Subject: Palletizing robot arm for our rubber plants

We run rubber sheet lines and keep our own machines going. Our people still lift sheets off pallets by hand, and we want a large floor-mounted palletizing robot arm, with a tool for the sheets, to take that over. Plan on 300 a year for our group. We want a middle-priced machine: downtime and repairs cost us more than the last bit of purchase price.

The sheets are 540 to 580 mm wide, about 1 m long, up to 22 mm thick and up to 15 kg. They lie on stacks 0.15 to 1.4 m above the floor, 1.2 to 2.1 m from the arm's swing axis and all round it, so it must cover a full circle. Some go onto a feed table 1 m high and 1.8 m away, which slopes 30° sideways to the arm. If the grip fails on the way, the sheet must not fall.

On other lines the same arm carries 260 kg at its flange, our gripper included, with its wrist out to 2.4 m. Those grippers fit ISO 9409-1-160-6-M10. It should swing at 90°/s or more and return to a taught place within 0.5 mm.

With the arm working in front, nothing may swing more than 1.0 m behind the axis. Our crane lifts 1.6 t. There is talc and carbon black in the air. We have 400 V three-phase and air at 6 bar; the control cabinet is a separate order.

The arm must hold its load when power is cut, and let us move any axis by hand with the drives off. If the control fails at full speed and load, the three big axes must come to rest before they hit anything solid. Two of our fitters must be able to change any motor in a shift without splitting the arm.

We assume that you have the usual means of a heavy machine builder: welding, machining, sheet metal and assembly in house, with foundries, forges, moulders, gear shops, electronics firms and drive suppliers nearby.

**Design reasoning**

**Reaching the stacks and the sloping table**

A four-axis palletizer with parallel rods keeps its tool level with fewer drives, but can't lay a sheet on a sideways slope. I take six axes in series. The table then needs some 35° of roll and 65° of bend.

The shoulder lies 312 mm out and 648 mm up. The lower arm is 1,075 mm long; the wrist centre lies 1,270 mm along the forearm and 200 mm off the elbow axis. The furthest stack corner puts the wrist centre 2.09 m from the shoulder, and the links span 2.36 m. With the lower arm at its 83° limit, the wrist reaches 2,665 mm from the swing axis.

**What 260 kg does at full stretch**

At the flange, the load acts 1.54 m from the elbow: 260 × 9.81 × 1.54 = 3.9 kN m. With the forearm and wrist I estimate 5.6 kN m. A 33 N m motor through 219:1 gives 33 × 219 × 0.85 = 6.1 kN m, and the reducer is rated at 6.0. That leaves 0.4 kN m.

At the shoulder the load alone brings 260 × 9.81 × 2.6 = 6.6 kN m, and the links raise this to about 12.5. The same motor through 236:1 gives 6.6, so the shoulder needs help.

**Carrying the shoulder**

A counterweight 1.0 m behind the shoulder would need 7,200 / 9.81 = 730 kg and take the robot past 1.9 t. A gas cylinder is compact, but the owner must watch and refill its charge. I choose steel springs.

Three nested springs pull a rod whose pin lies 200 mm behind the shoulder axis. Their cylinder rocks on trunnions 612 mm behind that axis. Upright, all three axes are in line, and tilting either way compresses the springs. At 83° they have shortened by 208 mm: at 89 N/mm the force rises from 18.5 to 37 kN. Its lever is 196 mm, so it lifts 7.2 kN m. The drive keeps an estimated 6.1 kN m in the worst pose.

The rod's weakest section is the 21 mm thread relief: 37,000 / 346 = 107 MPa. The middle spring is wound left-handed, and a guide tube between it and the inner one keeps both from buckling.

**A full circle with the cables inside**

A cable loop round the base would need room and catch dust. I use a hollow reducer and lead the harness up through it in a steel tube with an acetal liner. The cables twist freely over 1.35 m, so half a turn costs them about 135° a metre. Gears of 30 and 138 teeth before the 36.34:1 reducer make 167:1; at 110°/s the motor turns at 3,065 rpm, against 4,500 allowed.

A fixed stop would take away part of the circle. The turret's dog therefore pushes a lever over first, and the lever then meets its stop.

**Keeping the motors out of the wrist**

Three wrist motors weigh 33 kg. At the wrist they would load the elbow with 33 × 9.81 × 1.27 = 0.41 kN m, which is all its reserve. They sit behind the forearm instead and drive through three concentric shafts.

The 22 mm inner shaft, held only near its ends 836 mm apart, would whirl at about 3,800 rpm, too near its 3,540. Two needle bearings in the middle tube, 583 mm apart, raise this to about 7,900. The motor's 45 N m peak puts 105 MPa of shear into the 13 mm spline relief, about half of what C45 bears.

Roll and bend each get 16 × 132 × 0.78 = 1.6 kN m. The last axis is limited by its reducer to 800 N m. In the fork, three spur gears carry its drive from the bend axis to the final bevel pair.

**Lifting a sheet and catching it**

Clamps can't get under a sheet in a stack, so suction takes it from above. Four 100 mm cups hold 4 × 260 = 1,040 N, seven times the weight of 15 kg. Four acetal fingers then swing 115° past its edges. Their tips lie 25 mm below the cups' lips and 502 mm apart, which leaves 3 mm under the thickest sheet and 19 mm of overlap each side on the narrowest.

**Stopping without the control**

Rubber buffers would throw the arm back. Soft steel cups fold up at an even force and are then renewed. I estimate 6.8, 5.5 and 2.6 kJ for axes 1 to 3 at full speed and load. A large cup takes 195 kN × 39 mm = 7.6 kJ, a small one 150 kN × 23 mm = 3.4 kJ. Behind the shoulder there are only 3° before the balancer, so a stouter cup stands there.

**Making 300 a year**

Welded links would need much fitting and stress relief for each arm. At this volume patterns pay, and sand casting gives closed, hollow links. They need draft, rounded corners, openings for cores and 3 mm of stock on machined faces.

The base is cast iron; the turret, lower arm, elbow and wrist are ductile iron, which is tougher. The forearm is A356 aluminium, to spare the elbow. With 11 mm of wall, its 152 mm section sees about 3.7 kN m / 160 cm³ = 23 MPa at rest.

On axes 2 and 3 the motor's gear runs straight in the reducer, so both seats are bored in line, within 0.02 mm. The drive shafts are turned from C45. Spur gears are hobbed from 16MnCr5 and case-hardened, and a gear shop finishes their flanks. Flat lids, the connector plate and the harness bracket are laser-cut sheet; gaskets are die-cut.

Motors, cycloidal reducers, bevel pairs, bearings and seals are bought. Each reducer's own bearings carry the next link; only the bend axis has a further bearing, in the fork's other ear.

**Building and repairing it**

Assembly goes upward: base, first reducer, turret, lower arm, balancer, elbow, forearm, wrist, harness, tool. The balancer is built in a press. A slotted 2 mm shim holds it at the length for the upright arm, where its pins slide in and out freely.

Every motor bolts on from outside, and its cables end in plugs. The harness gland is undone through the base's connector window. The encoders' cell comes out on a small hatch with the controller on.

**Check against the brief**

- Stacks, table and full circle: met as drawn, with 2.09 of 2.36 m and a swing of ±180°. The end switches called for below may take none of that swing, so its cups must stand further on. The tool's hose allows only a third of a turn each way on axes 4 and 6.
- Wrist reach of 2.4 m: met, 2,665 mm.
- 260 kg at the flange: not shown yet. I estimate 5.6 of 6.0 kN m at the elbow and 6.1 of 6.6 at the shoulder, which leaves under a tenth. The links' masses and centres must be worked out from the model before release, and a stronger drive chosen if they bring more. At full stretch the load's centre may lie only about 150 mm beyond the flange; where it lies with the buyer's grippers is still to be asked. The reducers' tilting capacity is to be confirmed, and heating in fast cycles tested.
- Flange: met, two sets of six M10 on a 160 mm circle, each with a 10 mm pin hole, round a 100 mm recess.
- 90°/s swing: met, 110°/s.
- 0.5 mm repeatability: to be tested.
- 1.0 m behind the axis: met, 0.9 m at the balancer's rear flange.
- 1.6 t: met. The parts add up to about 1,400 kg with the tool, so plan the lift for that.
- Sheet must not fall: to be tested with the air on, and missed if the air stays off, since cups and fingers both need it. The sheet must also be picked well centred: the tips are rounded, which leaves 9 mm each way on the narrowest, and the fingers clear the edges of the widest and thickest by only 2 mm. So springs must shut the fingers, with air only to open them, and they must pass wider of the edges and reach further under; all this is to be sized for the limpest sheet and the worst pick.
- 400 V and 6 bar: met, the motors are rated for 400 V and the fingers' actuators give 3.7 N m at 6 bar.
- Dust: to be tested. The six axes are sealed, but the balancer breathes 0.4 litres a stroke through an open 8 mm hole, which needs a filter. The ejector has a dust filter behind its vacuum ports. How soon that clogs is part of the test.
- Holding the load: met for the arm. The brakes hold 45 × 236 = 10.6 kN m at the shoulder and 9.9 at the elbow, against 6.1 and 5.6. Those of the wrist hold at least 20 × 101 = 2.0, where the load brings about 260 × 9.81 × 0.41 = 1.0. How long the cups hold a sheet without power is to be tested.
- Moving by hand: to be tested. Any brake can be lifted with the drives off, while a release button and the enabling button are both held and the cabinet supplies 24 V. Gravity then moves the arm, or the balancer lifts it: with an empty flange at full lean, 7.2 kN m of spring meets only 12.5 − 6.6 = 5.9 of weight. So it must first be slung from one hoist and held down by another, which let it move slowly, and the push that each axis needs is still to be measured.
- Stopping without control: missed. Folded down, the forearm has 2.5° before it meets the shoulder, and its cup takes 1.25 of 2.6 kJ there. On that way the weight can add 5.6 kN m × 8.3 / 190 = 0.24 kJ, so with 260 kg the controller must hold it to about 60% speed towards that end. A failed one won't, so the elbow's range must end, and its cup stand, 5° sooner, where it can fold all its 23 mm, or 6.9° at 190 mm from the axis. The weight can add 5.6 kN m × 23 / 190 = 0.7 kJ to the 2.6, so the cups' 3.4 are to be tested at both ends of the elbow. The shoulder's rear stop relies on the elbow giving way, and is to be tested. Its cup alone takes 280 kN × 13.1 mm = 3.7 of 5.5 kJ, so that range and cup must likewise come 3° sooner, where it takes 280 kN × 26 mm = 7.3. The other ends are met by estimate only if the drives are cut by then: a shoulder drive that still pushes at its peak can add 17.5 kN m × 39 / 250 = 2.7 kJ, and its front cup has 2.1 kJ to spare, of which the weight less the balancer's lift already takes (12.5 − 7.2) × 39 / 250 = 0.8. End switches on all three axes must therefore cut the drives without the controller, and on the swing they must tell its two ends apart, which lie at one place. The 1° from range to cup lasts only 9 ms at 110°/s, so it must grow until they have time to act. Where the switches sit, and how much range they cost, is still to be worked out. The base's cast-iron lugs, which take the swing's 195 kN, are to be tested. Of this list's changes the model below has only the ejector's filter, and all the others must be in it before it is released.
- Motor change: missed at the shoulder; at the other axes access met, time to be tested. A large motor weighs 28 kg, and the arm must be propped first. The shoulder needs a bolt-on strut for this, which holds it both ways. Its load, and its seats on turret and lower arm, are still to be worked out.
- Middle price: not costed; parts and work are to be priced before release.

One repair is awkward: the balancer bracket is reamed together with its turret, so a spare must be reamed in place.

design.py (build123d, millimetres) builds the pieces and their assembly, and ends with product, the parts list, where each made piece names the folder of its shop programs. Its other words: bodies: what moves as one, the first standing still; joins: how the copies of a body hold; joints: a tree, each at 0 in the pose drawn; stops: copies that meet at the end of a range; loops: pins that close a linkage; couples: gears, screws, belts and cables; springs: their two ends; cables: drawn only; order: each copy with the way it comes from, and how far; show: about six seconds of the product at work; stands: false if it is held, hung or bolted down; mounted: what a wall, door or bench holds; yearly: how many are made in a year; spec: the ratings, loads, sizes and flows of such a product; turn: leaves its place by turning; drives: what moves each axis; tools: tool points with their payload; tolerances: datums, sizes and fits that matter, by piece. Part 1 of 5:

FILE: design.py
"""Six-axis heavy-payload robot with a spring balancer, an in-line wrist and a suction tool for rubber sheet."""

import contextlib
import functools
import math

from build123d import *


# ---------------------------------------------------------------- axes and pose
SHOULDER_X, SHOULDER_Z = 312, 648  # axis 2 from axis 1 and from the floor
ARM = 1075  # axis 2 to axis 3
OFFSET = 200  # axis 3 to axis 4
REACH = 1270  # axis 3 to the wrist centre, along the forearm
FLANGE = 255  # wrist centre to the tool face
LEAN, DIP, TWIST = 2.5, 43, 12  # lower arm from upright, forearm below level, tool about axis 6
SWING_RANGE, SHOULDER_RANGE, ELBOW_RANGE = 180, (-62, 83), (-190, 80)  # each way; from upright; from square to the lower arm

# ---------------------------------------------------------------- fits and standards
SLIP = 0.04  # a spigot or a running shaft is this much under its hole
PILOT = 0.15  # the same, for a large spigot that only centres a cover or a flange
TIGHT = 0.01  # a shaft's seat (k5) and a dowel (m6) are this much over; a bearing's housing (N7) and a keyseat (P9) are twice this under
PRESS, SNUG = 0.03, 0.03  # the bore of a pressed hub is so much under, and that of a hub which a screw holds so much over
DIAMOND_LAND, DIAMOND_FLANK, DIAMOND_SUNK = 1.5, 30, 0.5  # a diamond pin: the width of its two lands, the angle of its flanks, and its round shank's end below the joint face
END_FLOAT = 0.1  # left at a bearing or a spacer that lies between two shoulders
REDUCER_PLAY, MOTOR_PLAY = 0.15, 0.08  # a milled seat is this much over a bought unit's spigot, where gear teeth or a spline take up the offset
GROUND, IN_LINE = 0.01, 0.01  # a unit's ground spigot (h6) is so much under, and a seat that lines it up with another (H6, gauged) so much over: 0.02 off centre for a pair
CORD, CORD_SEAT = 2, (2.8, 1.5)  # an O-ring round a spigot, and the width and depth of its seat: squeezed by 25%
THIN_GASKET, SQUEEZED = 1, 0.8  # a flat gasket is screwed down to this share of its thickness
STOCK = 3  # left on cast faces for machining
DRAFT = 1.5
PITCH = {3: 0.5, 4: 0.7, 5: 0.8, 6: 1, 8: 1.25, 10: 1.5, 12: 1.75, 16: 2, 24: 3}
CLEAR = {3: 3.4, 4: 4.5, 5: 5.5, 6: 6.6, 8: 9, 10: 11, 12: 13.5, 16: 17.5}
HEAD = {3: 5.5, 4: 7, 5: 8.5, 6: 10, 8: 13, 10: 16, 12: 18, 16: 24}
SINK = {4: 8, 5: 10, 6: 11, 8: 15, 10: 18, 12: 20, 16: 26}  # counterbores
KEYS = {5: (5, 3), 8: (7, 4), 10: (8, 5)}  # DIN 6885 by width: height, depth in the shaft
KEY_LENGTH, MOTOR_KEY = {5: 12, 8: 16}, 32
BEARINGS = {"6012": (60, 95, 18), "6008": (40, 68, 15), "6908": (40, 62, 12), "6910": (50, 72, 12), "6903": (17, 30, 7),
            "6808": (40, 52, 7), "6803": (17, 26, 5), "6201": (12, 32, 10), "22208": (40, 80, 28)}  # all with C3 clearance
NEEDLE = (22, 28, 16)  # HK 2216-2RS
SEALS = {"Shaft": (100, 120, 12), "Roll": (80, 100, 10), "Tube": (40, 50, 7), "Bend": (55, 72, 8)}  # DIN 3760
ZERO_HOLE = (6, 7)  # one each side of every axis: at the axis's zero both take the pins of a setting gauge


def circle_of(count, across, start=None):
    """Points on a bolt circle; they straddle the x axis unless start is given."""
    turns = [math.radians((180 / count if start is None else start) + 360 * k / count) for k in range(count)]
    return [(across / 2 * math.cos(a), across / 2 * math.sin(a)) for a in turns]


def polar(radius, angle, x=0, y=0):
    return x + radius * math.cos(math.radians(angle)), y + radius * math.sin(math.radians(angle))


def arcs_of(across, *angles):
    """Points on a bolt circle at these angles each side of the x axis."""
    return [(across / 2 * math.cos(math.radians(a)), side * across / 2 * math.sin(math.radians(a))) for side in (1, -1) for a in angles]


def corners(width, height, x=0, y=0):
    return [(x + i * width / 2, y + j * height / 2) for i, j in ((1, 1), (-1, 1), (-1, -1), (1, -1))]


CENTRE = [(0, 0)]

# ---------------------------------------------------------------- motors: 7 kW for axes 1 to 3, 3.4 kW for the wrist
MOTORS = {
    "Main": dict(square=180, plate=18, body=205, brake=(156, 50), encoder=(96, 32), spigot=(114.3, 5), bolts=circle_of(4, 200), screw=(12, 35),
                 collar=(45, 20), shaft=(35, 42), key=10, rotor=96, plugs=("Main", "Encoder")),
    "Wrist": dict(square=126, plate=12, body=140, brake=(108, 32), encoder=(76, 16), spigot=(110, 6), bolts=circle_of(4, 130), screw=(8, 20),
                  collar=(30, 18), shaft=(24, 40), key=8, rotor=72, plugs=("Power", "Encoder")),
}
MAIN, SMALL = MOTORS["Main"], MOTORS["Wrist"]
HUB_PROUD = 1  # a shaft ends this far inside its hub, so that the end screw clamps the hub

# ---------------------------------------------------------------- cycloidal reducers, measured back from the output face
HUB_BOLTS, HUB_PLUG = circle_of(12, 180) + circle_of(6, 116), [(32, 42)]
INPUT_ROOM, DRAW_SCREW, INPUT_WALL = 1, (8, 30), 12  # the input gears of axes 2 and 3 are screwed to their motors' shafts, and touch only with their teeth
REDUCERS = {
    "Swing": dict(length=124, out=400, body=440, start=8, flange=(520, 55, 105), rim=(16, arcs_of(482, 37.5, 52.5, 67.5, 82.5, 97.5, 112.5, 127.5, 142.5), "tapped"),
                  hub=(16, circle_of(12, 340), "through"), pin=(12, [(-170, 0)]), input=150, ratio=36.34),
    "Shoulder": dict(length=155, out=310, body=353, start=12, flange=(395, 35, 75), rim=(12, circle_of(16, 374), "plain"),
                     hub=(16, HUB_BOLTS, "tapped"), pin=(12, [(90, 0)]), input=62, way=(12, HUB_PLUG), ratio=236),
    "Elbow": dict(length=130, out=244, body=284, start=8, flange=(325, 74, 106), rim=(10, circle_of(16, 303), "sunk"),
                  hub=(16, HUB_BOLTS, "tapped"), pin=(12, [(90, 0)]), input=62, way=(12, HUB_PLUG), ratio=219),
    "Roll": dict(length=104, out=186, body=196, start=7, flange=(236, 17, 39), rim=(8, circle_of(12, 216), "plain"),
                 hub=(10, [p for start in (-15, 0, 15) for p in circle_of(4, 160, start)], "tapped"), pin=(8, circle_of(1, 160, 45)), input=80, way=(8, circle_of(1, 156, -45)), ratio=81),
    "Bend": dict(length=96, out=176, body=202, start=6, flange=(238, 36, 56), rim=(8, circle_of(12, 220), "plain"),
                 hub=(12, arcs_of(140, 18, 54, 90, 126), "through"), pin=(8, [(70, 0)]), input=50, way=(8, [(-42, 0)]), ratio=81),
    "Turn": dict(length=75, out=112, body=133, start=6, flange=(160, 16, 36), rim=(8, circle_of(10, 147), "plain"),
                 hub=(8, circle_of(14, 82), "tapped"), pin=(8, [(27, 0)]), input=30, way=(8, [(-16, 0)]), ratio=101),
}
R1, R2, R3, R4, R5, R6 = REDUCERS.values()

# ---------------------------------------------------------------- base
FOOT, FOOT_TOP, FOOT_RELIEF = 600, 36, 5
ANCHORS = corners(530, 430) + corners(430, 530)
JACKS, BASE_PINS = corners(540, 540), [(167, 265), (-167, -265)]
DRAINS = [(0, 282), (0, -282), (282, 0)]
BASE_TOP = 160  # the seat of reducer 1
BASE_WALL, BASE_CEILING = 16, 120
BASE_ZERO, BASE_DRAIN = (220.5, 150), (221, 150)  # radius and height
THROAT_X, THROAT = -450, (430, 160)  # the face for the connector plate; width and height of the box behind it
THROAT_STEP, THROAT_NECK, THROAT_ROOF = -307, 350, 144  # the box narrows to pass between the anchors
WINDOW, WINDOW_CORNER, PANEL_Z = (392, 110), 14, 84
PANEL, PANEL_CORNER, PANEL_T, GASKET_T = (420, 146), 8, 5, 2
PANEL_SCREWS = corners(396, 130) + corners(132, 130)
SOCKETS = [(64 * k - 165, 0) for k in range(4)]  # Han 16 B bulkhead housings: 35 x 86 cut-out, M4 on 32 x 103, 57 over the levers
SOCKET_CUT, SOCKET_SCREWS, SOCKET_LEVERS = (35, 86), corners(32, 103), 57
# A brake lifts only while its button and the enabling button are both held, and all lie 3.5 below the face of a guard.
BUTTONS, ENABLE = [(u, v) for v in (41, 17) for u in (124, 150, 176)], (76, 29)
BUTTON_D, ENABLE_D = 12, 16
GUARD, GUARD_T, GUARD_GAP, GUARD_SCREWS = (125, 29, 132, 54, 6), 6, 5, corners(0, 24, 100, 29)[1:3]
AIR_PORT = (74, -29)
EARTH, EARTH_SEAT = (-340, 172), THROAT[1] - 2  # the earth stud, through the box's roof
HATCH_AT, HATCH, HATCH_WINDOW = (148, -29), (112, 58, 6), (84, 44, 3)  # board and cell come out on this hatch, with the controller on and every plug in place
HATCH_SCREWS, TRAY_SCREWS = corners(98, 44, *HATCH_AT), corners(44, 0, *HATCH_AT)[:2]
TRAY, TRAY_T, TRAY_Z = (80, 125, 30), 2, -48  # width, depth and height of the battery tray
BOARD, BOARD_T, BOARD_CORNER, BOARD_HOLES = (70, 90), 1.6, 2, corners(60, 80)
BOARD_PLUGS = {"Brakes": (-6, 35), "Buttons": (-6, -34), "Encoders": (20, -33)}
CELL_AT, CELL_PEGS = (22.5, -13), (10.425, 27.375)  # plus pin of a Bulgin BX0123 holder, and its screws along y from there
BOARD_X, STANDOFF = 72, 10
TUBE_D, TUBE_BORE, TUBE_FLANGE, TUBE_Z, TUBE_TOP = 100, 88, (150, 8), 142, 376
TUBE_SCREWS = circle_of(4, 128)
TUBE_SEAT, TUBE_GASKET = TUBE_Z - SQUEEZED * THIN_GASKET, (148, 96)
LINER, LINER_TOP, RISER_HOLE = (87, 78), TUBE_TOP + 6, 82  # it stands in the steel tube, and keeps the harness off its wall and rim
# A cast wall shuts the box off from the open foot. The harness passes it in a split gland, which seals and grips each cable, and is undone through the box's window.
BASE_BULKHEAD, GLAND_Z, GLAND_WINDOW = (-265, -248), 62, (150, 60, 12)
GLAND, GLAND_T, GLAND_SCREWS, GLAND_SPREAD = (186, 78, 8), 20, corners(170, 56), (2.6, 1.15)  # the cables lie so much further apart in it than in the bundle
# From the gland the harness twists freely, up axis 1 and through an arch, to a clamp at the back of the turret.
TRUNK_D, TRUNK_CLAMP, TRUNK_SPAN, RISER_BEND = 70, (120, 88, 36), 98, 90
TRUNK_SCREWS = circle_of(2, TRUNK_SPAN, 0)
DECK_BRACKET, DECK_BRACKET_PLACE, DECK_CLAMP_Z = (120, 46, 246, 6), (-160, 136), 228  # width, length, height, thickness; x and y of its heel
DECK_BRACKET_SCREWS = corners(0, 80, 30)[1:3]
# The cables' diameter, and their radius and angle in the bundle: those of the arm about its own middle, which lies beside that of the trunk
ARM_CORES = {("elbow", "Power"): (20, 12.5, 0), ("roll", "Power"): (13, 16, 70), ("bend", "Power"): (13, 16, 180), ("turn", "Power"): (13, 16, 290),
             ("elbow", "Encoder"): (8, 18.5, 108), ("roll", "Encoder"): (8, 18.5, 138), ("bend", "Encoder"): (8, 18.5, 222), ("turn", "Encoder"): (8, 18.5, 252),
             ("tool", "Air"): (10, 6, 135), ("tool", "Valves"): (6, 6.5, 230)}
TURRET_CORES = {("swing", "Power"): (20, 23, 27), ("swing", "Encoder"): (8, 22, 70), ("shoulder", "Power"): (20, 23, -27), ("shoulder", "Encoder"): (8, 22, -70)}
CORES, ARM_BUNDLE = ARM_CORES | TURRET_CORES, 11
IN_TRUNK = {core: polar(radius, angle, -ARM_BUNDLE * (core in ARM_CORES)) for core, (_, radius, angle) in CORES.items()}
IN_GLAND = {core: (GLAND_SPREAD[0] * u + 7, GLAND_SPREAD[1] * v) for core, (u, v) in IN_TRUNK.items()}

# ---------------------------------------------------------------- axis 1 gears and turret
SWING_GEARS = (2, 30, 138)  # module, pinion, centre gear
SWING_MOTOR_Y = SWING_GEARS[0] * (SWING_GEARS[1] + SWING_GEARS[2]) / 2
GEAR_Z, GEAR_WIDTH, GEAR_BORE, GEAR_SCREWS = 300, 20, 124, circle_of(6, 148)
DECK_R, DECK_TOP, DECK_SEAT, CHAMBER_TOP = 265, 369, 360, 338
DECK_UNDER = BASE_TOP + R1["flange"][2]
DECK_SCREW_SEAT = 342
TURRET_PARTING = -45
SHOULDER_OUT = -150  # y of reducer 2's output face
SHOULDER_SEAT = SHOULDER_OUT + R2["flange"][2]
SHOULDER_MOTOR_Y, SHOULDER_R = 35, 203
UPRIGHT_WINDOW = (178, 418, 104, 86)
GUIDE_SCREWS = [(-130, 70), (-95, 115)]  # from the shoulder axis
GUIDE, GUIDE_T = [(-120, 57, 12), (-90, 127, 12), (-185, 139, 8), (-346, 139, 8), (-346, 93, 8)], 6
DECK_PLUGS, UPRIGHT_PLUGS = [(-160, 50), (150, 110)], [(0, 150)]
SHELF_HOLES = [(-90, -320), (330, -300), (330, -150)]

# ---------------------------------------------------------------- balancer
TRUNNION_X, BALANCER_Y = -300, -220
CRANK = 200  # shoulder axis to the rod's pin
BRACKET_IN, BRACKET_OUT, BRACKET_PARTING = -365, -425, -404
BRACKET_WEB, BRACKET_FOOT, BRACKET_BOSS = -371, (127, 340, 506, 43), 120  # only foot and boss stand proud: the cylinder's flange swings past the web with 7 mm to spare
BRACKET_SLOPE, BRACKET_EYE = 27.8, 38  # the upper rim, and the place on it of a thread for a lifting eye
BRACKET = [(-125, 336, 24), (392, 338, 22), (TRUNNION_X, SHOULDER_Z, 70)]
BRACKET_SCREWS = [(x, 339) for x in range(-60, 141, 40)]
BRACKET_PINS = [(-100, 339), (180, 339)]  # they alone can bear the springs' moment of 7 kN m, at 80 MPa in shear
# Bracket and turret are screwed together with a mandrel through both trunnion bores; the pin holes are then drilled and reamed through both, and the two stay a pair.
BRACKET_PIN_PILOT = 19
BRACKET_PAD, BRACKET_SEAT = (270, 342, 76, 42), -407
TURRET_CLAMP = (60, BRACKET_WEB - 3, 418)  # the fixed end of the conduit that bends with axis 2, on the bracket's inner side
BRACKET_HOLES = [(245, 342), (295, 342), (-205, 500)]
CHEEK = 50  # what a trunnion pin passes through
CAP_D, CAP_T = 95, 10
CAP_SCREWS, CAP_JACKS = {"Trunnion": circle_of(4, 76, 10), "Rod": circle_of(6, 76, 0)}, {"Trunnion": circle_of(2, 76, 145), "Rod": circle_of(2, 76, 90)}
NIPPLE_SEAT = (15, 4)  # the nipple lies below the cap's face
TRUNNION_D, ROD_PIN_D, ROD_PIN_RELIEF = 50, 40, 15
CYLINDER_D, CYLINDER_BORE, CYLINDER_FLANGE = 264, 246, 288
CYLINDER_REAR, CYLINDER_FRONT, CYLINDER_SEAT = -508, 295, 250
PISTON_BORE, PISTON_BORE_END = 242, -215  # the stretch that is bored for the guide ring
CYLINDER_PAD, CYLINDER_PAD_D, CYLINDER_EYE = (-92, 243, 72, 36), 285, (-143, 218)  # the pad for the warning plate, and the boss for a lifting eye
CYLINDER_SCREWS, REAR_SCREWS = (circle_of(8, 269, start) for start in (0, 22.5))
REAR_FLAT = 135  # from the axis to a flat on top of the rear flange and the lid, over which the elbow's hub comes to rest on the rear stop
BOSS_D, BOSS_Y = 76, 140
TRUNNION_BUSH, ROD_BUSH = (50, 58, 13, 70, 4.5), (50, 60, 44, 72, 5)  # bore, outside, length, flange, its thickness
COVER_T, REAR_COVER_T, COVER_SPIGOT = 20, 6, 6
# Together 89 N/mm: 18.5 kN with the arm upright and 37 kN at full lean, where they lift 7.2 kN m. The middle one is wound left-handed; all three are shot-peened.
SPRINGS = {"Outer": (236, 28, 13, 915), "Middle": (171, 20, 18.5, 950), "Inner": (119, 14, 26, 950)}  # outside, wire, coils, free length
SPRING_STEP, COVER_STEPS = 8, (8, 24, 8)  # the springs' seats on the plate and on the cover
SPRING_GUIDE, GUIDE_SEAT = (128, 122, 460), 122.6  # a tube between the two slender springs keeps both from buckling: outside, bore, length; its bored end
PISTON_D, PISTON_T, GUIDE_RING = 241, 20, (1.5, 9.7)  # the plate runs on a ring of guide tape
PISTON_VENTS, PISTON_VENT_D = circle_of(6, 70), 12  # the air passes through the plate, and the lid breathes only what the rod displaces
ROD_D, ROD_LENGTH, ROD_THREAD, ROD_ENDS = 50, 743, (24, 2), 32
EYE_R, EYE_T, EYE_SHANK = 53, 56, 90
PIN_X, PIN_Z = SHOULDER_X - CRANK * math.cos(math.radians(LEAN)), SHOULDER_Z + CRANK * math.sin(math.radians(LEAN))
EYE_AT = math.hypot(PIN_X - TRUNNION_X, PIN_Z - SHOULDER_Z)
PISTON_SEAT = EYE_AT - EYE_SHANK - ROD_LENGTH - 3 * SPRING_STEP

# ---------------------------------------------------------------- lower arm, in its own side view with z along it
ARM_OUT, ARM_PARTING, ARM_IN, ARM_WALL = -300, -158, -140, 13
ARM_FACE = [(0, -195), (100, -168), (171, -98), (199, 0), (208, 150), (211, 330), (208, 560), (197, 760), (176, 935), (152, 1075), (131, 1151), (76, 1206), (0, 1226),
            (-76, 1206), (-131, 1151), (-151, 1075), (-135, 1003), (-96, 932), (-58, 850), (-22, 715), (-8, 540), (-12, 405), (-26, 305), (-44, 228), (-68, 160),
            (-106, 110), (-152, 80), (-203, 70), (-251, 49), (-271, 0), (-251, -49), (-205, -82), (-150, -128), (-86, -174)]
ARM_WIDEST = [(0, -204), (103, -176), (178, -102), (208, 0), (219, 150), (224, 330), (222, 560), (210, 760), (187, 935), (162, 1075), (139, 1155), (80, 1214), (0, 1235),
              (-80, 1214), (-139, 1155), (-160, 1075), (-145, 1000), (-112, 928), (-83, 850), (-61, 715), (-55, 540), (-61, 405), (-76, 310), (-95, 240), (-120, 175),
              (-147, 125), (-176, 94), (-213, 76), (-258, 52), (-277, 0), (-257, -54), (-211, -89), (-156, -135), (-90, -182)]
ARM_EDGE, ARM_ZEROS = 12, (209, -161)
ARM_LUG, ARM_LUG_Y = [(-86, 215, 14), (-52, 228, 14), (-44.5, 400, 14), (-808, 473, -752)], -120  # on the inner side, along the back
ARM_HOLLOW = [[(180, 110, 10), (168, 330, 28), (160, 700, 28), (150, 965, 8), (-66, 965, 8), (-1194, 520, -1200), (-52, 125, 8)],
              [(190, 110, 10), (180, 330, 28), (173, 700, 28), (160, 965, 8), (-89, 965, 8), (-1336, 565, -1300), (-103, 125, 8)]]  # behind each flat side
ARM_PADS = [(88, 783, 172, 37), (102, 300, 186, 36)]  # centre and size
PAD_Y, PAD_HOLES = -305, [(72, 783), (102, 783), (88, 299), (118, 299)]
SHOULDER_WELL = [(0, 0, 172), (80, 172, 77), (-190, 230, -172), (-108, 50, 22), (-202, 0, -74), (-130, -78, 22)]
ELBOW_WELL = [(0, ARM, 135), (-45, 862, -66), (68, 922, 60)]
SHOULDER_FLOOR, SHOULDER_WEB, ELBOW_FLOOR, ELBOW_WEB = -250, -182, -262, -238
SLOT, SLOT_WIDTH = [(-100, -220, 12), (-100, -72, -40), (-160, 50, 20), (-215, 160, 12), (-300, 160, 12), (-300, -220, 12)], 64  # the fork for the rod's eye
SLOT_WALL = 16  # under the fork's floor, which falls away so that the rod stays clear until the front stop's cup is folded up
FORK_GAP, FORK_BOSS = 60, 56  # between the faced bosses in that fork, and across them
HUB_POCKET, HUB_COVER, HUB_COVER_T, HUB_BOSS = 212, 240, 6, (50, 6)
HUB_COVER_SCREWS, HUB_VENT, HUB_FIXTURE = circle_of(4, 227), [(32, 68)], [polar(58, angle) for angle in range(120, 361, 60)]
OUTLET_HOLE, OUTLETS = 17, {"Long": SHOULDER_WEB - SHOULDER_FLOOR, "Short": ELBOW_WEB - ELBOW_FLOOR}  # extensions lead the spent grease out through the covers
SHOULDER_RELIEF, ELBOW_RELIEF, ELBOW_ROOM = (366, 4), (335, 3), (292, 3)  # across and deep: machined wherever a reducer's case runs near
ELBOW_OUT = -210  # y of reducer 3's output face
LOWER_CLAMP, LOWER_TROUGH = (86, -222, 212), [(96, 130, 37), (86, 200, 38)]  # sunk until the conduit runs straight under the skin; the dish's floor is open before it
UPPER_CLAMP, UPPER_TILT, CONDUIT_WAY = (64, -253, 936), 30, 74  # tilted so that the conduit dives under the skin, whose edge is bevelled round it
CONDUIT_D, CLAMP, CLAMP_SPAN = 56, (104, 70, 36), 82
CLAMP_FOOT, CLAMP_SCREWS = 16, circle_of(2, CLAMP_SPAN, 0)
HOSE_D, HOSE_CLAMP, HOSE_SPAN = 36, (72, 46, 26), 56

# ---------------------------------------------------------------- elbow housing and forearm: x along the forearm from axis 3
ELBOW_SEAT = ELBOW_OUT + R3["flange"][2]
ELBOW_PARTING, ELBOW_R, ELBOW_BACK, ELBOW_MOTOR_Y = -85, 166, -66, -50
BOX_REAR, BOX_FRONT, BOX_BOTTOM, BOX_TOP, BOX_WALL = 130, 250, 82, 398, 13
BOX_SECTION = [(-130, 88, 12), (40, 116, 40), (167, 168, 38), (167, 232, 38), (78, 360, 44), (-130, 394, 12)]
WRIST_GEARS = (3, 34, 56)  # module, pinions, wheels
WRIST_CENTRES = WRIST_GEARS[0] * (WRIST_GEARS[1] + WRIST_GEARS[2]) / 2
ROLL_MOTOR, BEND_MOTOR = circle_of(1, 2 * WRIST_CENTRES, 0)[0], circle_of(1, 2 * WRIST_CENTRES, 70)[0]
TURN_MOTOR_X, TURN_MOTOR_FACE = 45, (20, 0, 170, 144, 31.5)  # the sweep of a face mill: centre, size, radius
WHEEL_WIDTH, BEND_WHEEL_X, ROLL_WHEEL_X, ROLL_HUB = 18, 148, 170, 12
ELBOW_HOLES = [(178, 52), (92, 284)]
ELBOW_PLUGS, ELBOW_DRAIN = [(166, -62), (212, -62)], [(150, 180), (50, 326)]  # grease plugs on top; drain and vent in front
ELBOW_FILLER = [(-108, 0)]  # the grease inlet of reducer 3, beside its motor
FORE_FLANGE, FORE_FLANGE_T, FORE_SPIGOT = 240, 22, (184, 8)
FORE_SCREWS, FORE_PINS, FORE_WASHER = arcs_of(208, 30, 60, 120, 150), circle_of(2, 208, 90), (13, 24, 5)  # hardened washers spare the aluminium flange
RETAINER, RETAINER_T, RETAINER_SCREWS = (124, 86), 3, circle_of(4, 110)  # holds the outer tube's bearing in the forearm
FORE_END = 975  # the seat of reducer 4's flange
FORE_SKIN = [(BOX_FRONT + FORE_FLANGE_T, FORE_FLANGE / 2), (275, 88), (330, 84), (480, 76), (826, 73), (900, 128), (968, 129), (FORE_END, 122)]  # x, radius
FORE_WALL = 11
BULKHEAD, BULKHEAD_HOLE = (848, 866), 88  # with a seal it closes the grease chamber of reducer 4
FORE_SLOPE = Vector(0, FORE_SKIN[5][1] - FORE_SKIN[4][1], FORE_SKIN[5][0] - FORE_SKIN[4][0])
FORE_PORT = Plane(Vector(0, *FORE_SKIN[4][::-1]) + FORE_SLOPE * 0.65, (1, 0, 0), FORE_SLOPE.cross(Vector(1, 0, 0)))  # the grease plug on the swelling
HOSE_PADS, HOSE_PAD_Z = (455, 725), 84
ROLL_OUT = FORE_END + R4["flange"][2]
STAY, STAY_T, STAY_Y, STAY_TOP = (80, 196, 52), 5, -30, 378  # the conduit's stay: width, length, height
STAY_CLAMP_X, STAY_SCREWS = 390, corners(48, 0, STAY_Y, STAY_TOP - 36)[:2]
OUTER_TUBE, MIDDLE_TUBE, INNER_SHAFT = (170, 853), (128, 915), (104, 940.5)  # from, to
# Each long shaft slides in an involute spline at its front end. The splines are hobbed, with 20 degree flanks
SPLINES = {"Outer": (1.5, 38, 30, 14), "Middle": (1, 37, 26, 11), "Inner": (0.8, 19, 22, 11)}  # module, teeth, length, the hob's run-out
SPLINE_PLAY = 0.03  # on the flanks of shaft and hub alike
NEEDLE_DEPTH = 110  # the inner shaft's two bearings lie this deep in the middle tube: it whirls at 7,900 rpm, and runs at 3,540 at most
# The input gear of reducer 4 reaches back through the bulkhead, and holds the middle tube's front bearing and its seal.
ROLL_INPUT, TUBE_BEARING_X, TUBE_SEAL_X = 821, 857, 866

# ---------------------------------------------------------------- wrist: from its centre
NECK_R, NECK_BORE, NECK_FLANGE, NECK_FLANGE_T = 60, 98, 220, 22
NECK_REAR = ROLL_OUT - REACH
BARREL_R, BARREL_BORE, BARREL_NEAR, BARREL_FAR = 70, 100, -66, 60
SLEEVE_NOSE, SLEEVE_COLLAR = -60, (112, 6)
SUPPORT_SEAT = BEARINGS["6910"][2] + 0.5 + SEALS["Bend"][2]  # the depth for the near ear's bearing and seal
BIG_BEVEL = dict(module=3, teeth=30, face=15, hub=66, back=57, bore=40, key=8)
SMALL_BEVEL = dict(module=2.5, teeth=20, face=11, hub=30, back=35, bore=17, key=5)
FAR_EAR, NEAR_EAR, EAR_FLOOR = (64, 96), (-70, -138), -96
EAR, EAR_X, EAR_CORNER = (244, 124), 57, 46
TRAIN = (2, 29)  # module and teeth of the three spur gears in the near ear
TRAIN_STEP = TRAIN[0] * TRAIN[1]
TRAIN_Y, TRAIN_WIDTH, SPACER = -106, 18, 2
CARTRIDGE, CARTRIDGE_SCREWS, CARTRIDGE_NOSE = (98, 8, 74), circle_of(4, 87), -37
EAR_SCREWS = corners(196, 88, EAR_X) + corners(0, 113, EAR_X)[1:3]
EAR_COVER_T, EAR_PLUGS, GEAR_ROOM = 12, corners(158, 0, EAR_X)[:2], CARTRIDGE[0] + 3
NECK_PORT = Plane((-125, 2 - NECK_R, 0), (1, 0, 0), (0, -1, 0))  # the grease inlet of axis 5
FORK_PORT = [(136, 0)]  # that of axis 6
FORK_R, FORK_END, FORK_NOSE, FORK_WALL = 84, 195, 37, 8
TURN_OUT = FORK_END + R6["flange"][2]
LID_T, LID_SCREWS, LID_WINDOW = 5, circle_of(6, 191), 180
FLANGE_D, FLANGE_RECESS = 200, (100, 9)  # ISO 9409-1-160
# Two patterns to ISO 9409-1-160-6-M10, each with its pin hole midway between two of its threads; the first pin hole lies on +x.
FLANGE_PATTERNS = (0, 135)
FLANGE_THREADS = [p for turn in FLANGE_PATTERNS for p in circle_of(6, 160, turn + 30)]
FLANGE_PINS = [p for turn in FLANGE_PATTERNS for p in circle_of(1, 160, turn)]

# ---------------------------------------------------------------- hard stops of axes 1 to 3
# About a degree past its range each axis meets a soft steel cup, which folds up at an even force and is then renewed. At full speed with 260 kg the axes bring
# 6.8, 5.5 and 2.6 kJ; the large cup takes 7.6 kJ (195 kN over 39 mm), and the small one 3.4 kJ (150 kN over 23 mm). A drive's peak torque leaves them unbent.
# Leaning back, the arm has 3 degrees from its cup to the balancer: a stout cup (280 kN) takes 3.7 kJ within them, and the rest is left to the elbow, which gives way against its drive.
# Folded down, the forearm has 2.5 degrees from its cup to the shoulder, in which the cup takes 1.25 kJ. These two ends must still come 3 and 5 degrees sooner.
OVERRUN, ELBOW_CRUSH = 1, 2.5
CRUSH_CUPS = {"Large": (44, 36, 66, 8, (10, 25)), "Stout": (44, 34, 66, 8, (12, 35)), "Small": (26, 18, 48, 6, (8, 20))}  # outside, bore, length, floor, screw
SHOULDER_CUP_SIZES = {1: "Large", -1: "Stout"}  # front and rear: alike outside, and their screws keep them from being swapped
# A lug carries a cup each way: its angle, the radius of the cups' mouths and their angle from it, its half width, the y of the cups' axes and of its own end, their size, and the stock on their seats
SHOULDER_STOP = dict(angle=270, radius=250, lead=23, half=28, y=-108, end=-133, cup="Large", stock=0)
ELBOW_STOP = dict(angle=38, radius=190, lead=21, half=16, y=-121.5, end=-134.5, cup="Small", stock=STOCK)
STRIKERS = {1: [(250, 98, 12), (238, 98, 12)], -1: [(250, 64, 12), (206, 94, 18), (190, 24, -41)]}  # the tails of the lower arm's front and rear lug: radius, length and round
STRIKER_Y, ELBOW_STRIKER_Y = -86, -109  # the y that the lugs reach
STRIKER_RELIEF = [(131, 880), (131, 972), (112, 1020), (112, 1040)]  # the room that the front lug leaves for the folded forearm: radius, and place along the forearm
# Axis 1 turns a full circle, so its dog first pushes a lever over, which then lies against one of two cups. The flared end meets the dog squarely.
LEVER_X, LEVER_Z, LEVER_T, LEVER_HUB, LEVER_FLANK, LEVER_SWING = -262, BASE_TOP + 4, 45, 36, 30, 24
LEVER = [(50, -LEVER_FLANK - 20, -20), (132, -LEVER_FLANK - 20, -20), (170, -33, 6)]
LEVER_CUP, LEVER_SKEW, LEVER_LUG = 88, 10, (58, 40, 94, 35)  # where a cup's rim touches, and the lever's turn until it lies flat on the cup; the lug's width, its two lengths and its flare
PIVOT_D, PIVOT_SEAT, PIVOT_HEAD = 50, (45, 45), (58, 3)
DOG_X, DOG_SEAT, DOG_T, DOG_HEAD, DOG_TIP, DOG_SCREWS = 430, 321, 60, (184, 40), (36, 44), corners(30, 150)

# ---------------------------------------------------------------- suction tool: z up from the flange's face
PLATE_T, BEAM_X, BEAM, SPINE = 12, 214, (88, 636), (440, 216)
CUPS, CUP_D, CUP_Z = corners(405, 345), 100, -70
SHAFT_Y, SHAFT_Z, FINGER_SHAFT_D = 280, 35, 20
BLOCK, BLOCK_X, BLOCK_SCREWS = (70, 68, 26), 242, circle_of(2, 56, 0)
FINGER_BUSH, FINGER_PIN, DRIVE_PIN = (20.06, 23, 25), 6, (4, 33)
ACTUATOR, ACTUATOR_SHAFT, ACTUATOR_SCREWS = (64, 75), (12, 44), circle_of(4, 48)
FINGER_X, FINGER_WIDTH = 100, 44
FINGER = [(0, 0, 21), (80, 34, -28), (104, 50, -16), (135, 42, 10), (116, 70, 22), (70, 56, 34)]  # round the outline: centre and radius
VALVE, VALVE_AT = (46, 80, 58), [(-205, 0), (205, 0)]
VALVE_SCREWS = [(0, 30), (0, -30)]
TOOL_CLAMP = (BEAM_X, 220)  # it takes the hose's pull
# The tool is made for sheets 540 to 580 wide and up to 22 thick (15 kg a metre). Swung in, the fingers pass such a sheet's edges, and their tips lie
# 25 below the cups' lips and 502 apart, past dead centre: they catch it if the vacuum fails
FINGER_SWING = 115


# ================================================================ work planes and outlines
X, Y, Z = Vector(1, 0, 0), Vector(0, 1, 0), Vector(0, 0, 1)


def top(z, x=0, y=0):
    return Plane((x, y, z), (1, 0, 0), (0, 0, 1))


def under(z, x=0, y=0):
    return Plane((x, y, z), (1, 0, 0), (0, 0, -1))


def near(y, x=0, z=0):
    return Plane((x, y, z), (1, 0, 0), (0, -1, 0))


def far(y, x=0, z=0):
    return Plane((x, y, z), (1, 0, 0), (0, 1, 0))


def front(x, y=0, z=0):
    return Plane((x, y, z), (0, 1, 0), (1, 0, 0))


def rear(x, y=0, z=0):
    return Plane((x, y, z), (0, 1, 0), (-1, 0, 0))


def flipped(points):
    """The same points on the plane that faces the other way."""
    return [(u, -v) for u, v in points]


def belt(circles):
    """The outline that runs anticlockwise round these circles (x, y, radius); a negative radius is a hollow."""
    def heading(a, b):
        return math.atan2(b[1] - a[1], b[0] - a[0]) + math.asin((a[2] - b[2]) / math.dist(a[:2], b[:2]))

    def point(c, way):
        return c[0] + c[2] * math.sin(way), c[1] - c[2] * math.cos(way)

    edges = []
    for a, b, c in zip(circles, circles[1:] + circles[:1], circles[2:] + circles[:2]):
        into, out = heading(a, b), heading(b, c)
        edges.append(Edge.make_line(point(a, into), point(b, into)))
        if b[2]:
            sweep = (out - into) % math.tau if b[2] > 0 else -((into - out) % math.tau)
            edges.append(Edge.make_three_point_arc(point(b, into), point(b, into + sweep / 2), point(b, out)))
    return Face(Wire(edges))


def oblong(x, y, width, height, radius):
    return belt([(u, v, radius) for u, v in corners(width - 2 * radius, height - 2 * radius, x, y)])


def disc(d, x=0, y=0):
    return Pos(x, y) * Face(Wire.make_circle(d / 2))


def slot(x, y, length, width):
    return belt([(x - (length - width) / 2, y, width / 2), (x + (length - width) / 2, y, width / 2)])


def prism(plane, outline, height):
    return Solid.extrude(plane * outline, plane.z_dir * height)


def drafted(plane, outline, height, draft=DRAFT, edge=0):
    """A pad that narrows as it leaves the plane (to its back, if height is negative), with a rounded end."""
    way, face = plane.z_dir * math.copysign(1, height), plane * outline
    pad = Solid.extrude_taper(face if face.normal_at().dot(way) > 0 else -face, way * abs(height), draft)
    return pad.fillet(edge, pad.faces().sort_by(Axis((0, 0, 0), way))[-1].edges()) if edge else pad


def spun(plane, profile):
    """A solid of revolution about the plane's normal, from (radius, height) or (radius, height, blend) points."""
    face = Face(Wire.make_polygon([(p[0], 0, p[1]) for p in profile]))
    for r, z, blend in [p for p in profile if len(p) > 2]:
        face = face.fillet_2d(blend, [face.vertices().sort_by_distance((r, 0, z))[0]])
    return plane * Solid.revolve(face, 360, Axis.Z)


def hollow_edges(solid):
    """The edges at which two faces meet in an inside corner."""
    def hollow(edge):
        normals = [f.normal_at(edge @ 0.5) for f in solid.faces() if any(edge.is_same(other) for other in f.edges())]
        return len(normals) == 2 and normals[0].dot(normals[1]) < 0.97 and all(solid.is_inside(edge @ 0.5 + (normals[0] - normals[1]).normalized() * step) for step in (0.3, -0.3))
    return solid.edges().filter_by(hollow)


def on(frame, plane):
    """A plane that is given in this frame."""
    return Plane(frame.from_local_coords(plane.origin), *[frame.x_dir * w.X + frame.y_dir * w.Y + frame.z_dir * w.Z for w in (plane.x_dir, plane.z_dir)])


def clocked(plane, angle):
    return on(plane, Plane((0, 0, 0), X.rotate(Axis.Z, angle), Z))


def mirrored(circles, side):
    """The circles of a belt, on this side of the x axis."""
    return [(x, side * y, r) for x, y, r in circles][::side]


def rod(plane, d, start, end):
    return Solid.make_cylinder(d / 2, end - start, plane.offset(start))


# ================================================================ machined features; each piece keeps a list of its own
FEATURES = []


def machined(make):
    """Builds a piece once, and keeps its machined features as piece.features."""
    @functools.cache
    @functools.wraps(make)
    def piece(*sizes):
        FEATURES.clear()
        part = make(*sizes)
        part.features = list(FEATURES)
        return part
    return piece


def cut(*solids):
    add(list(solids), mode=Mode.SUBTRACT)


def sink(kind, name, plane, points, profile, **sizes):
    tool = spun(Plane.XY, profile)
    cut(*[plane.location * Pos(p) * tool for p in points])
    FEATURES.append(dict(kind=kind, name=name, plane=plane, points=points, **sizes))


def drill(name, plane, points, d, depth, above=0):
    sink("drill", name, plane, points, [(0, above), (d / 2, above), (d / 2, -depth), (0, -depth - 0.3 * d)], d=d, depth=depth, above=above)


def tap(name, plane, points, m, depth, pitch=None, above=0, through=0):
    """A thread, plain at its major diameter, in a hole that is drilled two pitches deeper, or through."""
    pitch = pitch or PITCH[m]
    core, floor = round(m - pitch + 0.01, 1), through or depth + 2 * pitch
    sink("tap", name, plane, points, [(0, above), (m / 2, above), (m / 2, -depth), (core / 2, -depth), (core / 2, -floor), (0, -floor - 0.3 * core)],
         d=m, pitch=pitch, core=core, depth=depth, floor=floor, above=above)


def ream(name, plane, points, d, depth):
    """An H7 hole; the reamer stops short of the drill's point."""
    core = round(d - 0.15, 2)
    sink("ream", name, plane, points, [(0, 0), (d / 2, 0), (d / 2, -depth), (core / 2, -depth), (0, -depth - 0.3 * core)], d=d, core=core, depth=depth - 0.6, floor=depth, above=0)


def bore(name, plane, d, depth, points=CENTRE, lead=1):
    """A seat with a flat floor and a lead-in."""
    sink("bore", name, plane, points, [(0, 0), (d / 2 + lead, 0), (d / 2, -lead), (d / 2, -depth), (0, -depth)], d=d, depth=depth, lead=lead)


def face(name, plane, d, height=STOCK + 1, points=CENTRE, inner=0):
    """Clears a circle or a ring down to the plane: a flange face, a spot face or a counterbore."""
    sink("face", name, plane, points, [(inner / 2, height), (d / 2, height), (d / 2, 0), (inner / 2, 0)], d=d, inner=inner, height=height)


def housing_for(bearing):
    """The bore and the width of a bearing's seat."""
    _, outside, width = BEARINGS[bearing]
    return outside - 2 * TIGHT, width


def sliding_seat(bearing, end_float=0):
    """The same for an outer ring that slides in (H7), and so keeps the bearing's clearance."""
    _, outside, width = BEARINGS[bearing]
    return outside + TIGHT, width + end_float


def sealed_seat(name, plane, d, depth, play):
    """The seat of a spigot, with a step at its mouth for an O-ring."""
    width, step = CORD_SEAT
    face("O-ring step, " + name, plane.offset(-step), d + 2 * width, step)
    bore(name, plane.offset(-step), d + play, depth - step, lead=0.5)


def carrier_pin(plane, d, points):
    """The hole for the dowel that clocks a link on its reducer."""
    ream("carrier pin hole", plane, points, d, d + 2)


def cup_thread(frame, side, size):
    """The thread for a crush cup that stands at this frame's origin and points along its y to this side."""
    *_, floor, (m, length) = CRUSH_CUPS[size]
    tap("crush cup thread", on(frame, (far if side > 0 else near)(0)), CENTRE, m, length - floor + 3)


def cup_seat(frame, side, size, above, below):
    """Faces a lug for a crush cup, so far above and below its axis, and taps it."""
    pocket("crush cup seat", frame.offset(-below), oblong(0, side * 12, CRUSH_CUPS[size][0] + 28, 24, 11), above + below)
    cup_thread(frame, side, size)


def cup_feet(stop, x=0, z=0):
    """The frames at the feet of a lug's two cups, by side; their x points away from the axis. On a lug that is left as cast they lean with its draft."""
    length, lean = CRUSH_CUPS[stop["cup"]][2], 0 if stop["stock"] else DRAFT
    return {side: on(clocked(near(stop["y"], x, z), stop["angle"] + side * stop["lead"]), Plane((stop["radius"], -side * length, 0), X, Z.rotate(Axis.X, side * lean))) for side in (1, -1)}


def cup_lug(stop, start, root=0, x=0, z=0):
    """The wedge between two cups, from this y to its end; root lengthens it outward."""
    back, half = CRUSH_CUPS[stop["cup"]][2] + 4 - stop["stock"] - (start - stop["y"]) * math.tan(math.radians(DRAFT)), stop["half"]
    side = [(*tuple(Vector(stop["radius"] + out, -back).rotate(Axis.Z, stop["lead"]))[:2], 4) for out in (half + root - 4, 4 - half)]
    return drafted(clocked(near(start, x, z), stop["angle"]), belt(side + mirrored(side, -1)), start - stop["end"])


def zero_hole(plane):
    ream("zero hole", plane, CENTRE, *ZERO_HOLE)


def port(name, plane, points, wall):
    """A grease port through a wall, for a screw plug M10 x 1."""
    tap(name, plane, points, 10, 12, 1, through=max(wall, 14))


def pocket(name, plane, outline, height=STOCK + 1):
    """Clears an outline down to the plane."""
    cut(prism(plane, outline, height))
    FEATURES.append(dict(kind="pocket", name=name, plane=plane, outline=outline, height=height))


def screw_holes(name, plane, points, m, depth, sunk=0):
    """Clearance holes from the plane; with sunk, their heads' seats lie so far below it."""
    if sunk:
        face(name + " counterbores", plane.offset(-sunk), SINK[m], sunk, points)
    drill(name, plane.offset(-sunk), points, CLEAR[m], depth - sunk + 1)


def turned(outside, inside=(), start=0, lead=0.5):
    """A turned blank along z from steps of (diameter, length), with a chamfer on each outer corner."""
    def side(steps, way):
        points, z = [], start
        for k, (d, length) in enumerate(steps):
            for end, other in ((0, k - 1), (1, k + 1)):
                drop = way * (d - steps[other][0]) / 2 if 0 <= other < len(steps) else lead
                c = min(lead, drop) if drop > 0 and d else 0
                pair = [(d / 2 - way * c, z + end * length), (d / 2, z + end * length + (c if not end else -c))]
                points += pair[::1 - 2 * end] if c else pair[:1]
            z += length
        return [p for p, q in zip(points, [None] + points) if p != q]
    length = sum(step[1] for step in outside)
    outer, inner = side(outside, 1), side(inside or [(0, length)], -1)
    add(spun(Plane.XY, outer + inner[::-1]))
    FEATURES.append(dict(kind="turn", outer=outer, inner=inner))


def threaded(m, pitch, tip, shoulder):
    """An outside thread on a turned blank, with its relief at the shoulder."""
    low, high = sorted((shoulder, shoulder + math.copysign(2 * pitch, tip - shoulder)))
    root = m - 1.5 * pitch
    cut(spun(Plane.XY, [(root / 2, low), (m / 2 + 1, low), (m / 2 + 1, high), (root / 2, high)]))
    FEATURES.append(dict(kind="thread", d=m, pitch=pitch, tip=tip, relief=(root, low, high)))


def grooved(name, root, start, end):
    """A groove round a turned blank, down to this diameter."""
    cut(spun(Plane.XY, [(root / 2, start), (root, start), (root, end), (root / 2, end)]))
    FEATURES.append(dict(kind="groove", name=name, root=root, start=start, end=end))


def keyseat(d, width, z):
    """A closed seat for a parallel key on the +x side of a shaft."""
    pocket("keyseat", Plane((d / 2 - KEYS[width][1], 0, z), (0, 0, 1), (1, 0, 0)), slot(0, 0, KEY_LENGTH[width], width - 2 * TIGHT), KEYS[width][1] + 2)


def keyway(d, width, start, end):
    """A broached keyway on the +x side of a bore."""
    height, depth = KEYS[width]
    reach = d / 2 + height - depth + 0.3
    cut(Solid.make_box(reach, width, end - start, Plane((0, -width / 2, start))))
    FEATURES.append(dict(kind="keyway", width=width, reach=reach, start=start, end=end))


def flank(module, teeth, r, backlash):
    """Half the angle that an involute tooth takes up at radius r."""
    pitch_r = module * teeth / 2
    base = pitch_r * math.cos(math.radians(20))
    involute = lambda at: math.tan(a := math.acos(min(1, base / at))) - a
    return (math.pi * module / 2 - backlash) / (2 * pitch_r) + involute(pitch_r) - involute(r)

def hobbed(module, teeth, start, end, backlash=None):
    """Spur teeth, the first on +x."""
    backlash, pitch_r = backlash or 0.05 * module, module * teeth / 2
    radii = [max(pitch_r - 1.25 * module, pitch_r * math.cos(math.radians(20))), pitch_r, pitch_r + module + 0.05]
    left = [polar(r, math.degrees(flank(module, teeth, r, backlash))) for r in radii]
    right = [polar(r, 360 / teeth - math.degrees(flank(module, teeth, r, backlash))) for r in radii]
    root = [(Vector(p).normalized() * (pitch_r - 1.25 * module)) for p in (left[0], right[0])]
    walls = [Edge.make_line(p, q) for p, q in zip(root, (left[0], right[0])) if (p - Vector(q)).length > 0.001]
    outside = polar(pitch_r + 2 * module, 180 / teeth)
    gap = Face(Wire([Edge.make_three_point_arc(*left), Edge.make_line(left[2], outside), Edge.make_line(outside, right[2]),
                     Edge.make_three_point_arc(*right), Edge.make_line(*root), *walls]))
    space = prism(top(start), gap, end - start)
    cut(*[Rot(0, 0, 360 * k / teeth) * space for k in range(teeth)])
    FEATURES.append(dict(kind="hob", module=module, teeth=teeth, backlash=backlash, start=start, end=end))


def tip_circle(module, teeth):
    return module * (teeth + 2)


def spline_step(size):
    """The diameter and the length that a spline takes up on its shaft."""
    module, teeth, length, run_out = SPLINES[size]
    return module * (teeth + 1.5), length + run_out


def splined(size, tip, way):
    """A spline that runs this way from the shaft's tip, with a relief behind it."""
    module, teeth, length, run_out = SPLINES[size]
    grooved("spline relief", module * (teeth - 2.8), *sorted((tip + way * length, tip + way * (length + run_out))))
    hobbed(module, teeth, *sorted((tip, tip + way * length)), SPLINE_PLAY)


def spline_bore(size):
    module, teeth, *_ = SPLINES[size]
    return module * (teeth - 1)


def spline_outline(size):
    """The section of a splined hole, its first groove on +x."""
    module, teeth, *_ = SPLINES[size]
    radii, edges = [spline_bore(size) / 2 - 0.02, module * teeth / 2, spline_step(size)[0] / 2 + 0.2], []
    point = lambda k, side, r: Vector(r, 0).rotate(Axis.Z, 360 * k / teeth + side * math.degrees(flank(module, teeth, r, -SPLINE_PLAY)))
    for k in range(teeth):
        rising, falling = [point(k, -1, r) for r in radii], [point(k, 1, r) for r in radii[::-1]]
        edges += [Edge.make_three_point_arc(*rising), Edge.make_line(rising[2], falling[0]), Edge.make_three_point_arc(*falling), Edge.make_line(falling[2], point(k + 1, -1, radii[0]))]
    return Face(Wire(edges))


def broached(size, start, end):
    """A splined hole."""
    cut(prism(top(start), spline_outline(size), end - start))
    FEATURES.append(dict(kind="spline", outline=spline_outline(size), start=start, end=end))


def sheet(outline, thickness):
    """A blank cut from sheet or plate, on z = 0."""
    add(prism(Plane.XY, outline, thickness))
    FEATURES.append(dict(kind="sheet", outline=outline, thickness=thickness))


def milled(outline, thickness, edge=0):
    """A blank milled all round from a block, on z = 0, with a chamfer on its upper edge."""
    blank = prism(Plane.XY, outline, thickness)
    add(blank.chamfer(edge, None, blank.faces().sort_by(Axis.Z)[-1].edges()) if edge else blank)
    FEATURES.append(dict(kind="outline", outline=outline, thickness=thickness, edge=edge))


def angle_bracket(width, length, height, t, holes, leg_holes):
    """A flat of this length along +x on z = 0, with a leg that rises at x = 0; holes are (u, v, diameter)."""
    with BuildSketch(near(width / 2)) as section:
        Polygon((0, 0), (length, 0), (length, t), (t, t), (t, height), (0, height), align=None)
        fillet(section.vertices().sort_by_distance((0, 0, 0))[0], 2 * t)
        fillet(section.vertices().sort_by_distance((t, t, 0))[0], t)
    extrude(section.sketch, amount=width)
    cut(*[rod(top(0, x, y), d, 0, t) for x, y, d in holes], *[rod(front(0, y, z), d, 0, t) for y, z, d in leg_holes])
    FEATURES.append(dict(kind="bracket", width=width, length=length, height=height, t=t, holes=holes, leg_holes=leg_holes))


# ================================================================ base
LEVER_AT = clocked(top(LEVER_Z, LEVER_X), 180)
LEVER_CUPS = {side: on(clocked(on(clocked(LEVER_AT, side * LEVER_SWING), top(LEVER_T / 2, LEVER_CUP, side * LEVER_FLANK)), side * LEVER_SKEW),
                       top(0, CRUSH_CUPS["Large"][0] / 2, side * CRUSH_CUPS["Large"][2])) for side in (1, -1)}  # the frames at the cups' feet
GLAND_AT = Plane((BASE_BULKHEAD[0], 0, GLAND_Z), -Y, -X)


@functools.cache
def base_skin():
    with BuildPart() as skin:
        add(drafted(top(FOOT_RELIEF), oblong(0, 0, FOOT, FOOT, 16), FOOT_TOP - FOOT_RELIEF, edge=4))
        for x, y in corners(460, 460):
            add(drafted(top(FOOT_RELIEF), oblong(x, y, 136, 136, 16), -FOOT_RELIEF - STOCK, 5))
        add(spun(Plane.XY, [(0, 20), (268, 20), (266, FOOT_TOP - 2), (252, 42, 14), (226, 130, 60), (214, BASE_TOP + 4 + STOCK), (0, BASE_TOP + 4 + STOCK)]))
        for start, end, width in ((THROAT_X - 5.5, THROAT_STEP + 3, THROAT[0] + 6), (THROAT_STEP - 30, -120, THROAT_NECK + 6)):
            add(drafted(top(FOOT_RELIEF), oblong((start + end) / 2, 0, end - start, width, 10), THROAT[1] - FOOT_RELIEF, 1.1, 5))
        for angle in (45, 135, 225, 315):  # ribs to the feet
            rib = Solid.make_loft([Wire.make_polygon([(200, -half, z), (tip, -half, z), (tip, half, z), (200, half, z)]) for z, tip, half in ((30, 345, 10), (135, 215, 7))])
            add(Rot(0, 0, angle) * rib)
        add(drafted(top(THROAT[1] - 6), disc(2 * LEVER_HUB + 4, LEVER_X), LEVER_Z + STOCK - THROAT[1] + 6, 3))
        for side, foot in LEVER_CUPS.items():
            (width, outer, inner, flare), nose = LEVER_LUG, 4 - STOCK
            plan = belt(mirrored([(5 - width / 2, nose, 5), (width / 2 - 5, nose, 5), (width / 2 - 5, outer - 9, 5), (5 - width / 2 - flare, inner - 9, 5)], side))
            add(drafted(foot.offset(THROAT_ROOF + 4 - foot.origin.Z), plan, LEVER_Z + LEVER_T - THROAT_ROOF - 3))
    return skin.part


@functools.cache
def base_room():
    inside, (outer, inner) = THROAT_ROOF - 62, BASE_BULKHEAD
    with BuildPart() as room:
        add(spun(Plane.XY, [(0, -30), (232, -30), (234, 36), (212, BASE_CEILING, 14), (RISER_HOLE / 2, BASE_CEILING, 16), (RISER_HOLE / 2, BASE_TOP + 30), (0, BASE_TOP + 30)]))
        add(prism(front(THROAT_X - 40, 0, PANEL_Z), oblong(0, 0, *WINDOW, WINDOW_CORNER), 62))
        for end, width in ((THROAT_STEP - BASE_WALL, THROAT[0]), (outer, THROAT_NECK)):
            add(prism(front(THROAT_X + 20, 0, inside), oblong(0, 0, width - 2 * BASE_WALL, 124, 14), end - THROAT_X - 20))
        add(prism(front(outer, 0, GLAND_Z), oblong(0, 0, *GLAND_WINDOW), 60))
        for end, ceiling in ((-220, THROAT_ROOF), (-120, BASE_CEILING - 4)):
            add(prism(front(inner, 0, (ceiling - 30) / 2), oblong(0, 0, THROAT_NECK - 2 * BASE_WALL, ceiling + 30, 14), end - inner))
        cut(drafted(top(THROAT_ROOF + 1), disc(2 * PIVOT_SEAT[0], LEVER_X), LEVER_Z - PIVOT_SEAT[1] - THROAT_ROOF - 11, 3))
    return room.part


@machined
def make_base():
    with BuildPart() as base:
        add(base_skin())
        cut(base_room())
        drill("drain and fixture holes", top(FOOT_TOP), DRAINS, 9, FOOT_TOP)
        for x, y in corners(460, 460):
            pocket("foot", under(0), oblong(x, y, 160, 160, 12))
        face("top face", top(BASE_TOP + 4), 450)
        bore("seat of reducer 1", top(BASE_TOP + 4), R1["out"] + REDUCER_PLAY, 4)
        bore("seat of the cable tube", top(BASE_TOP), TUBE_FLANGE[0], BASE_TOP - TUBE_SEAT)
        face("earth seat", top(EARTH_SEAT), 28, 3, [EARTH])
        face("stop lever face", top(LEVER_Z, LEVER_X), 2 * LEVER_HUB + 8)
        bore("stop pin seat", top(LEVER_Z, LEVER_X), *PIVOT_SEAT)
        for side, foot in LEVER_CUPS.items():
            cup_seat(foot, -side, "Large", LEVER_T / 2 + 2, LEVER_T / 2 + 2)
        face("anchor seats", top(FOOT_TOP - 2), 42, 3, ANCHORS)
        pocket("connector face", rear(THROAT_X, 0, PANEL_Z), oblong(0, 0, THROAT[0] + 40, THROAT[1] + 30, 12), 8)
        drill("anchor holes", top(FOOT_TOP - 2), ANCHORS, 23, FOOT_TOP)
        tap("jacking threads", under(0), JACKS, 24, FOOT_TOP + 6)
        ream("locating holes", under(0), flipped(BASE_PINS), 20, 20)
        tap("reducer threads", top(BASE_TOP), R1["hub"][1], 16, 26)
        carrier_pin(top(BASE_TOP), *R1["pin"])
        zero_hole(far(BASE_ZERO[0], 0, BASE_ZERO[1]))
        drill("grease drain", front(BASE_DRAIN[0], 0, BASE_DRAIN[1]), CENTRE, 12.5, BASE_DRAIN[0] - TUBE_FLANGE[0] / 2 + 1)
        tap("grease drain thread", front(BASE_DRAIN[0], 0, BASE_DRAIN[1]), CENTRE, 14, 22, 1.5, above=2)
        tap("cable tube threads", top(TUBE_SEAT), TUBE_SCREWS, 6, 13)
        tap("earth thread", top(EARTH_SEAT), [EARTH], 8, 19)
        tap("gland threads", GLAND_AT, GLAND_SCREWS, 5, 12)
        tap("connector plate threads", rear(THROAT_X, 0, PANEL_Z), PANEL_SCREWS, 6, 12)
    return base.part


# ================================================================ turret
EAR_SEAT = 2 * BALANCER_Y - BRACKET_IN  # the turret's cheek mirrors the bracket
SHOULDER_CUPS = cup_feet(SHOULDER_STOP, SHOULDER_X, SHOULDER_Z)
DECK_BRACKET_AT = top(DECK_SEAT + 1, *DECK_BRACKET_PLACE)


@functools.cache
def turret_skin():
    parting = near(TURRET_PARTING)
    with BuildPart() as skin:
        plan = belt([(0, 0, DECK_R), (-DECK_R - 4, TURRET_PARTING, 0), (0, 0, DECK_R), (DECK_R + 4, TURRET_PARTING, 0)])
        add(prism(top(DECK_UNDER - STOCK), plan, 130))
        roof = oblong(0, DECK_TOP - 100, 640, 200, 20)
        add(drafted(parting, roof, 320, 1.1) + drafted(parting, roof, -320, 1.1), mode=Mode.INTERSECT)
        shelf = oblong(135, 339, 530, 46, 14)
        add([drafted(parting, shelf, TURRET_PARTING - BRACKET_IN + STOCK, 1.1), drafted(parting, shelf, -60, 3)])
        add([drafted(parting, oblong(DOG_X - 15, 342, DOG_T + 50, 54, 5), TURRET_PARTING + side * (DOG_HEAD[0] / 2 + 3), 1.1) for side in (1, -1)])
        upright = belt([(140, 362, 35), (DOG_X - 2, 362, 35), (SHOULDER_X, SHOULDER_Z, SHOULDER_R)])
        add(drafted(parting, upright, TURRET_PARTING - SHOULDER_SEAT + STOCK, edge=4))
        add(drafted(parting, upright, TURRET_PARTING - SHOULDER_MOTOR_Y - STOCK, 3, 25))
        add(cup_lug(SHOULDER_STOP, SHOULDER_SEAT + 5, 30, SHOULDER_X, SHOULDER_Z))
        cheek = belt([(-228, 366, 25), (-125, 366, 25), (TRUNNION_X, SHOULDER_Z, 62)])
        add([drafted(parting, cheek, TURRET_PARTING - EAR_SEAT + STOCK - 1, edge=6), drafted(parting, cheek, TURRET_PARTING - EAR_SEAT - CHEEK - STOCK + 1, edge=6)])
        relief = belt([(-218, 410, 20), (-152, 410, 20), (-262, 555, 28)])
        cut(drafted(near(EAR_SEAT - STOCK), relief, -24, 10), drafted(near(EAR_SEAT + CHEEK + STOCK), relief, 14, 10))
    return skin.part
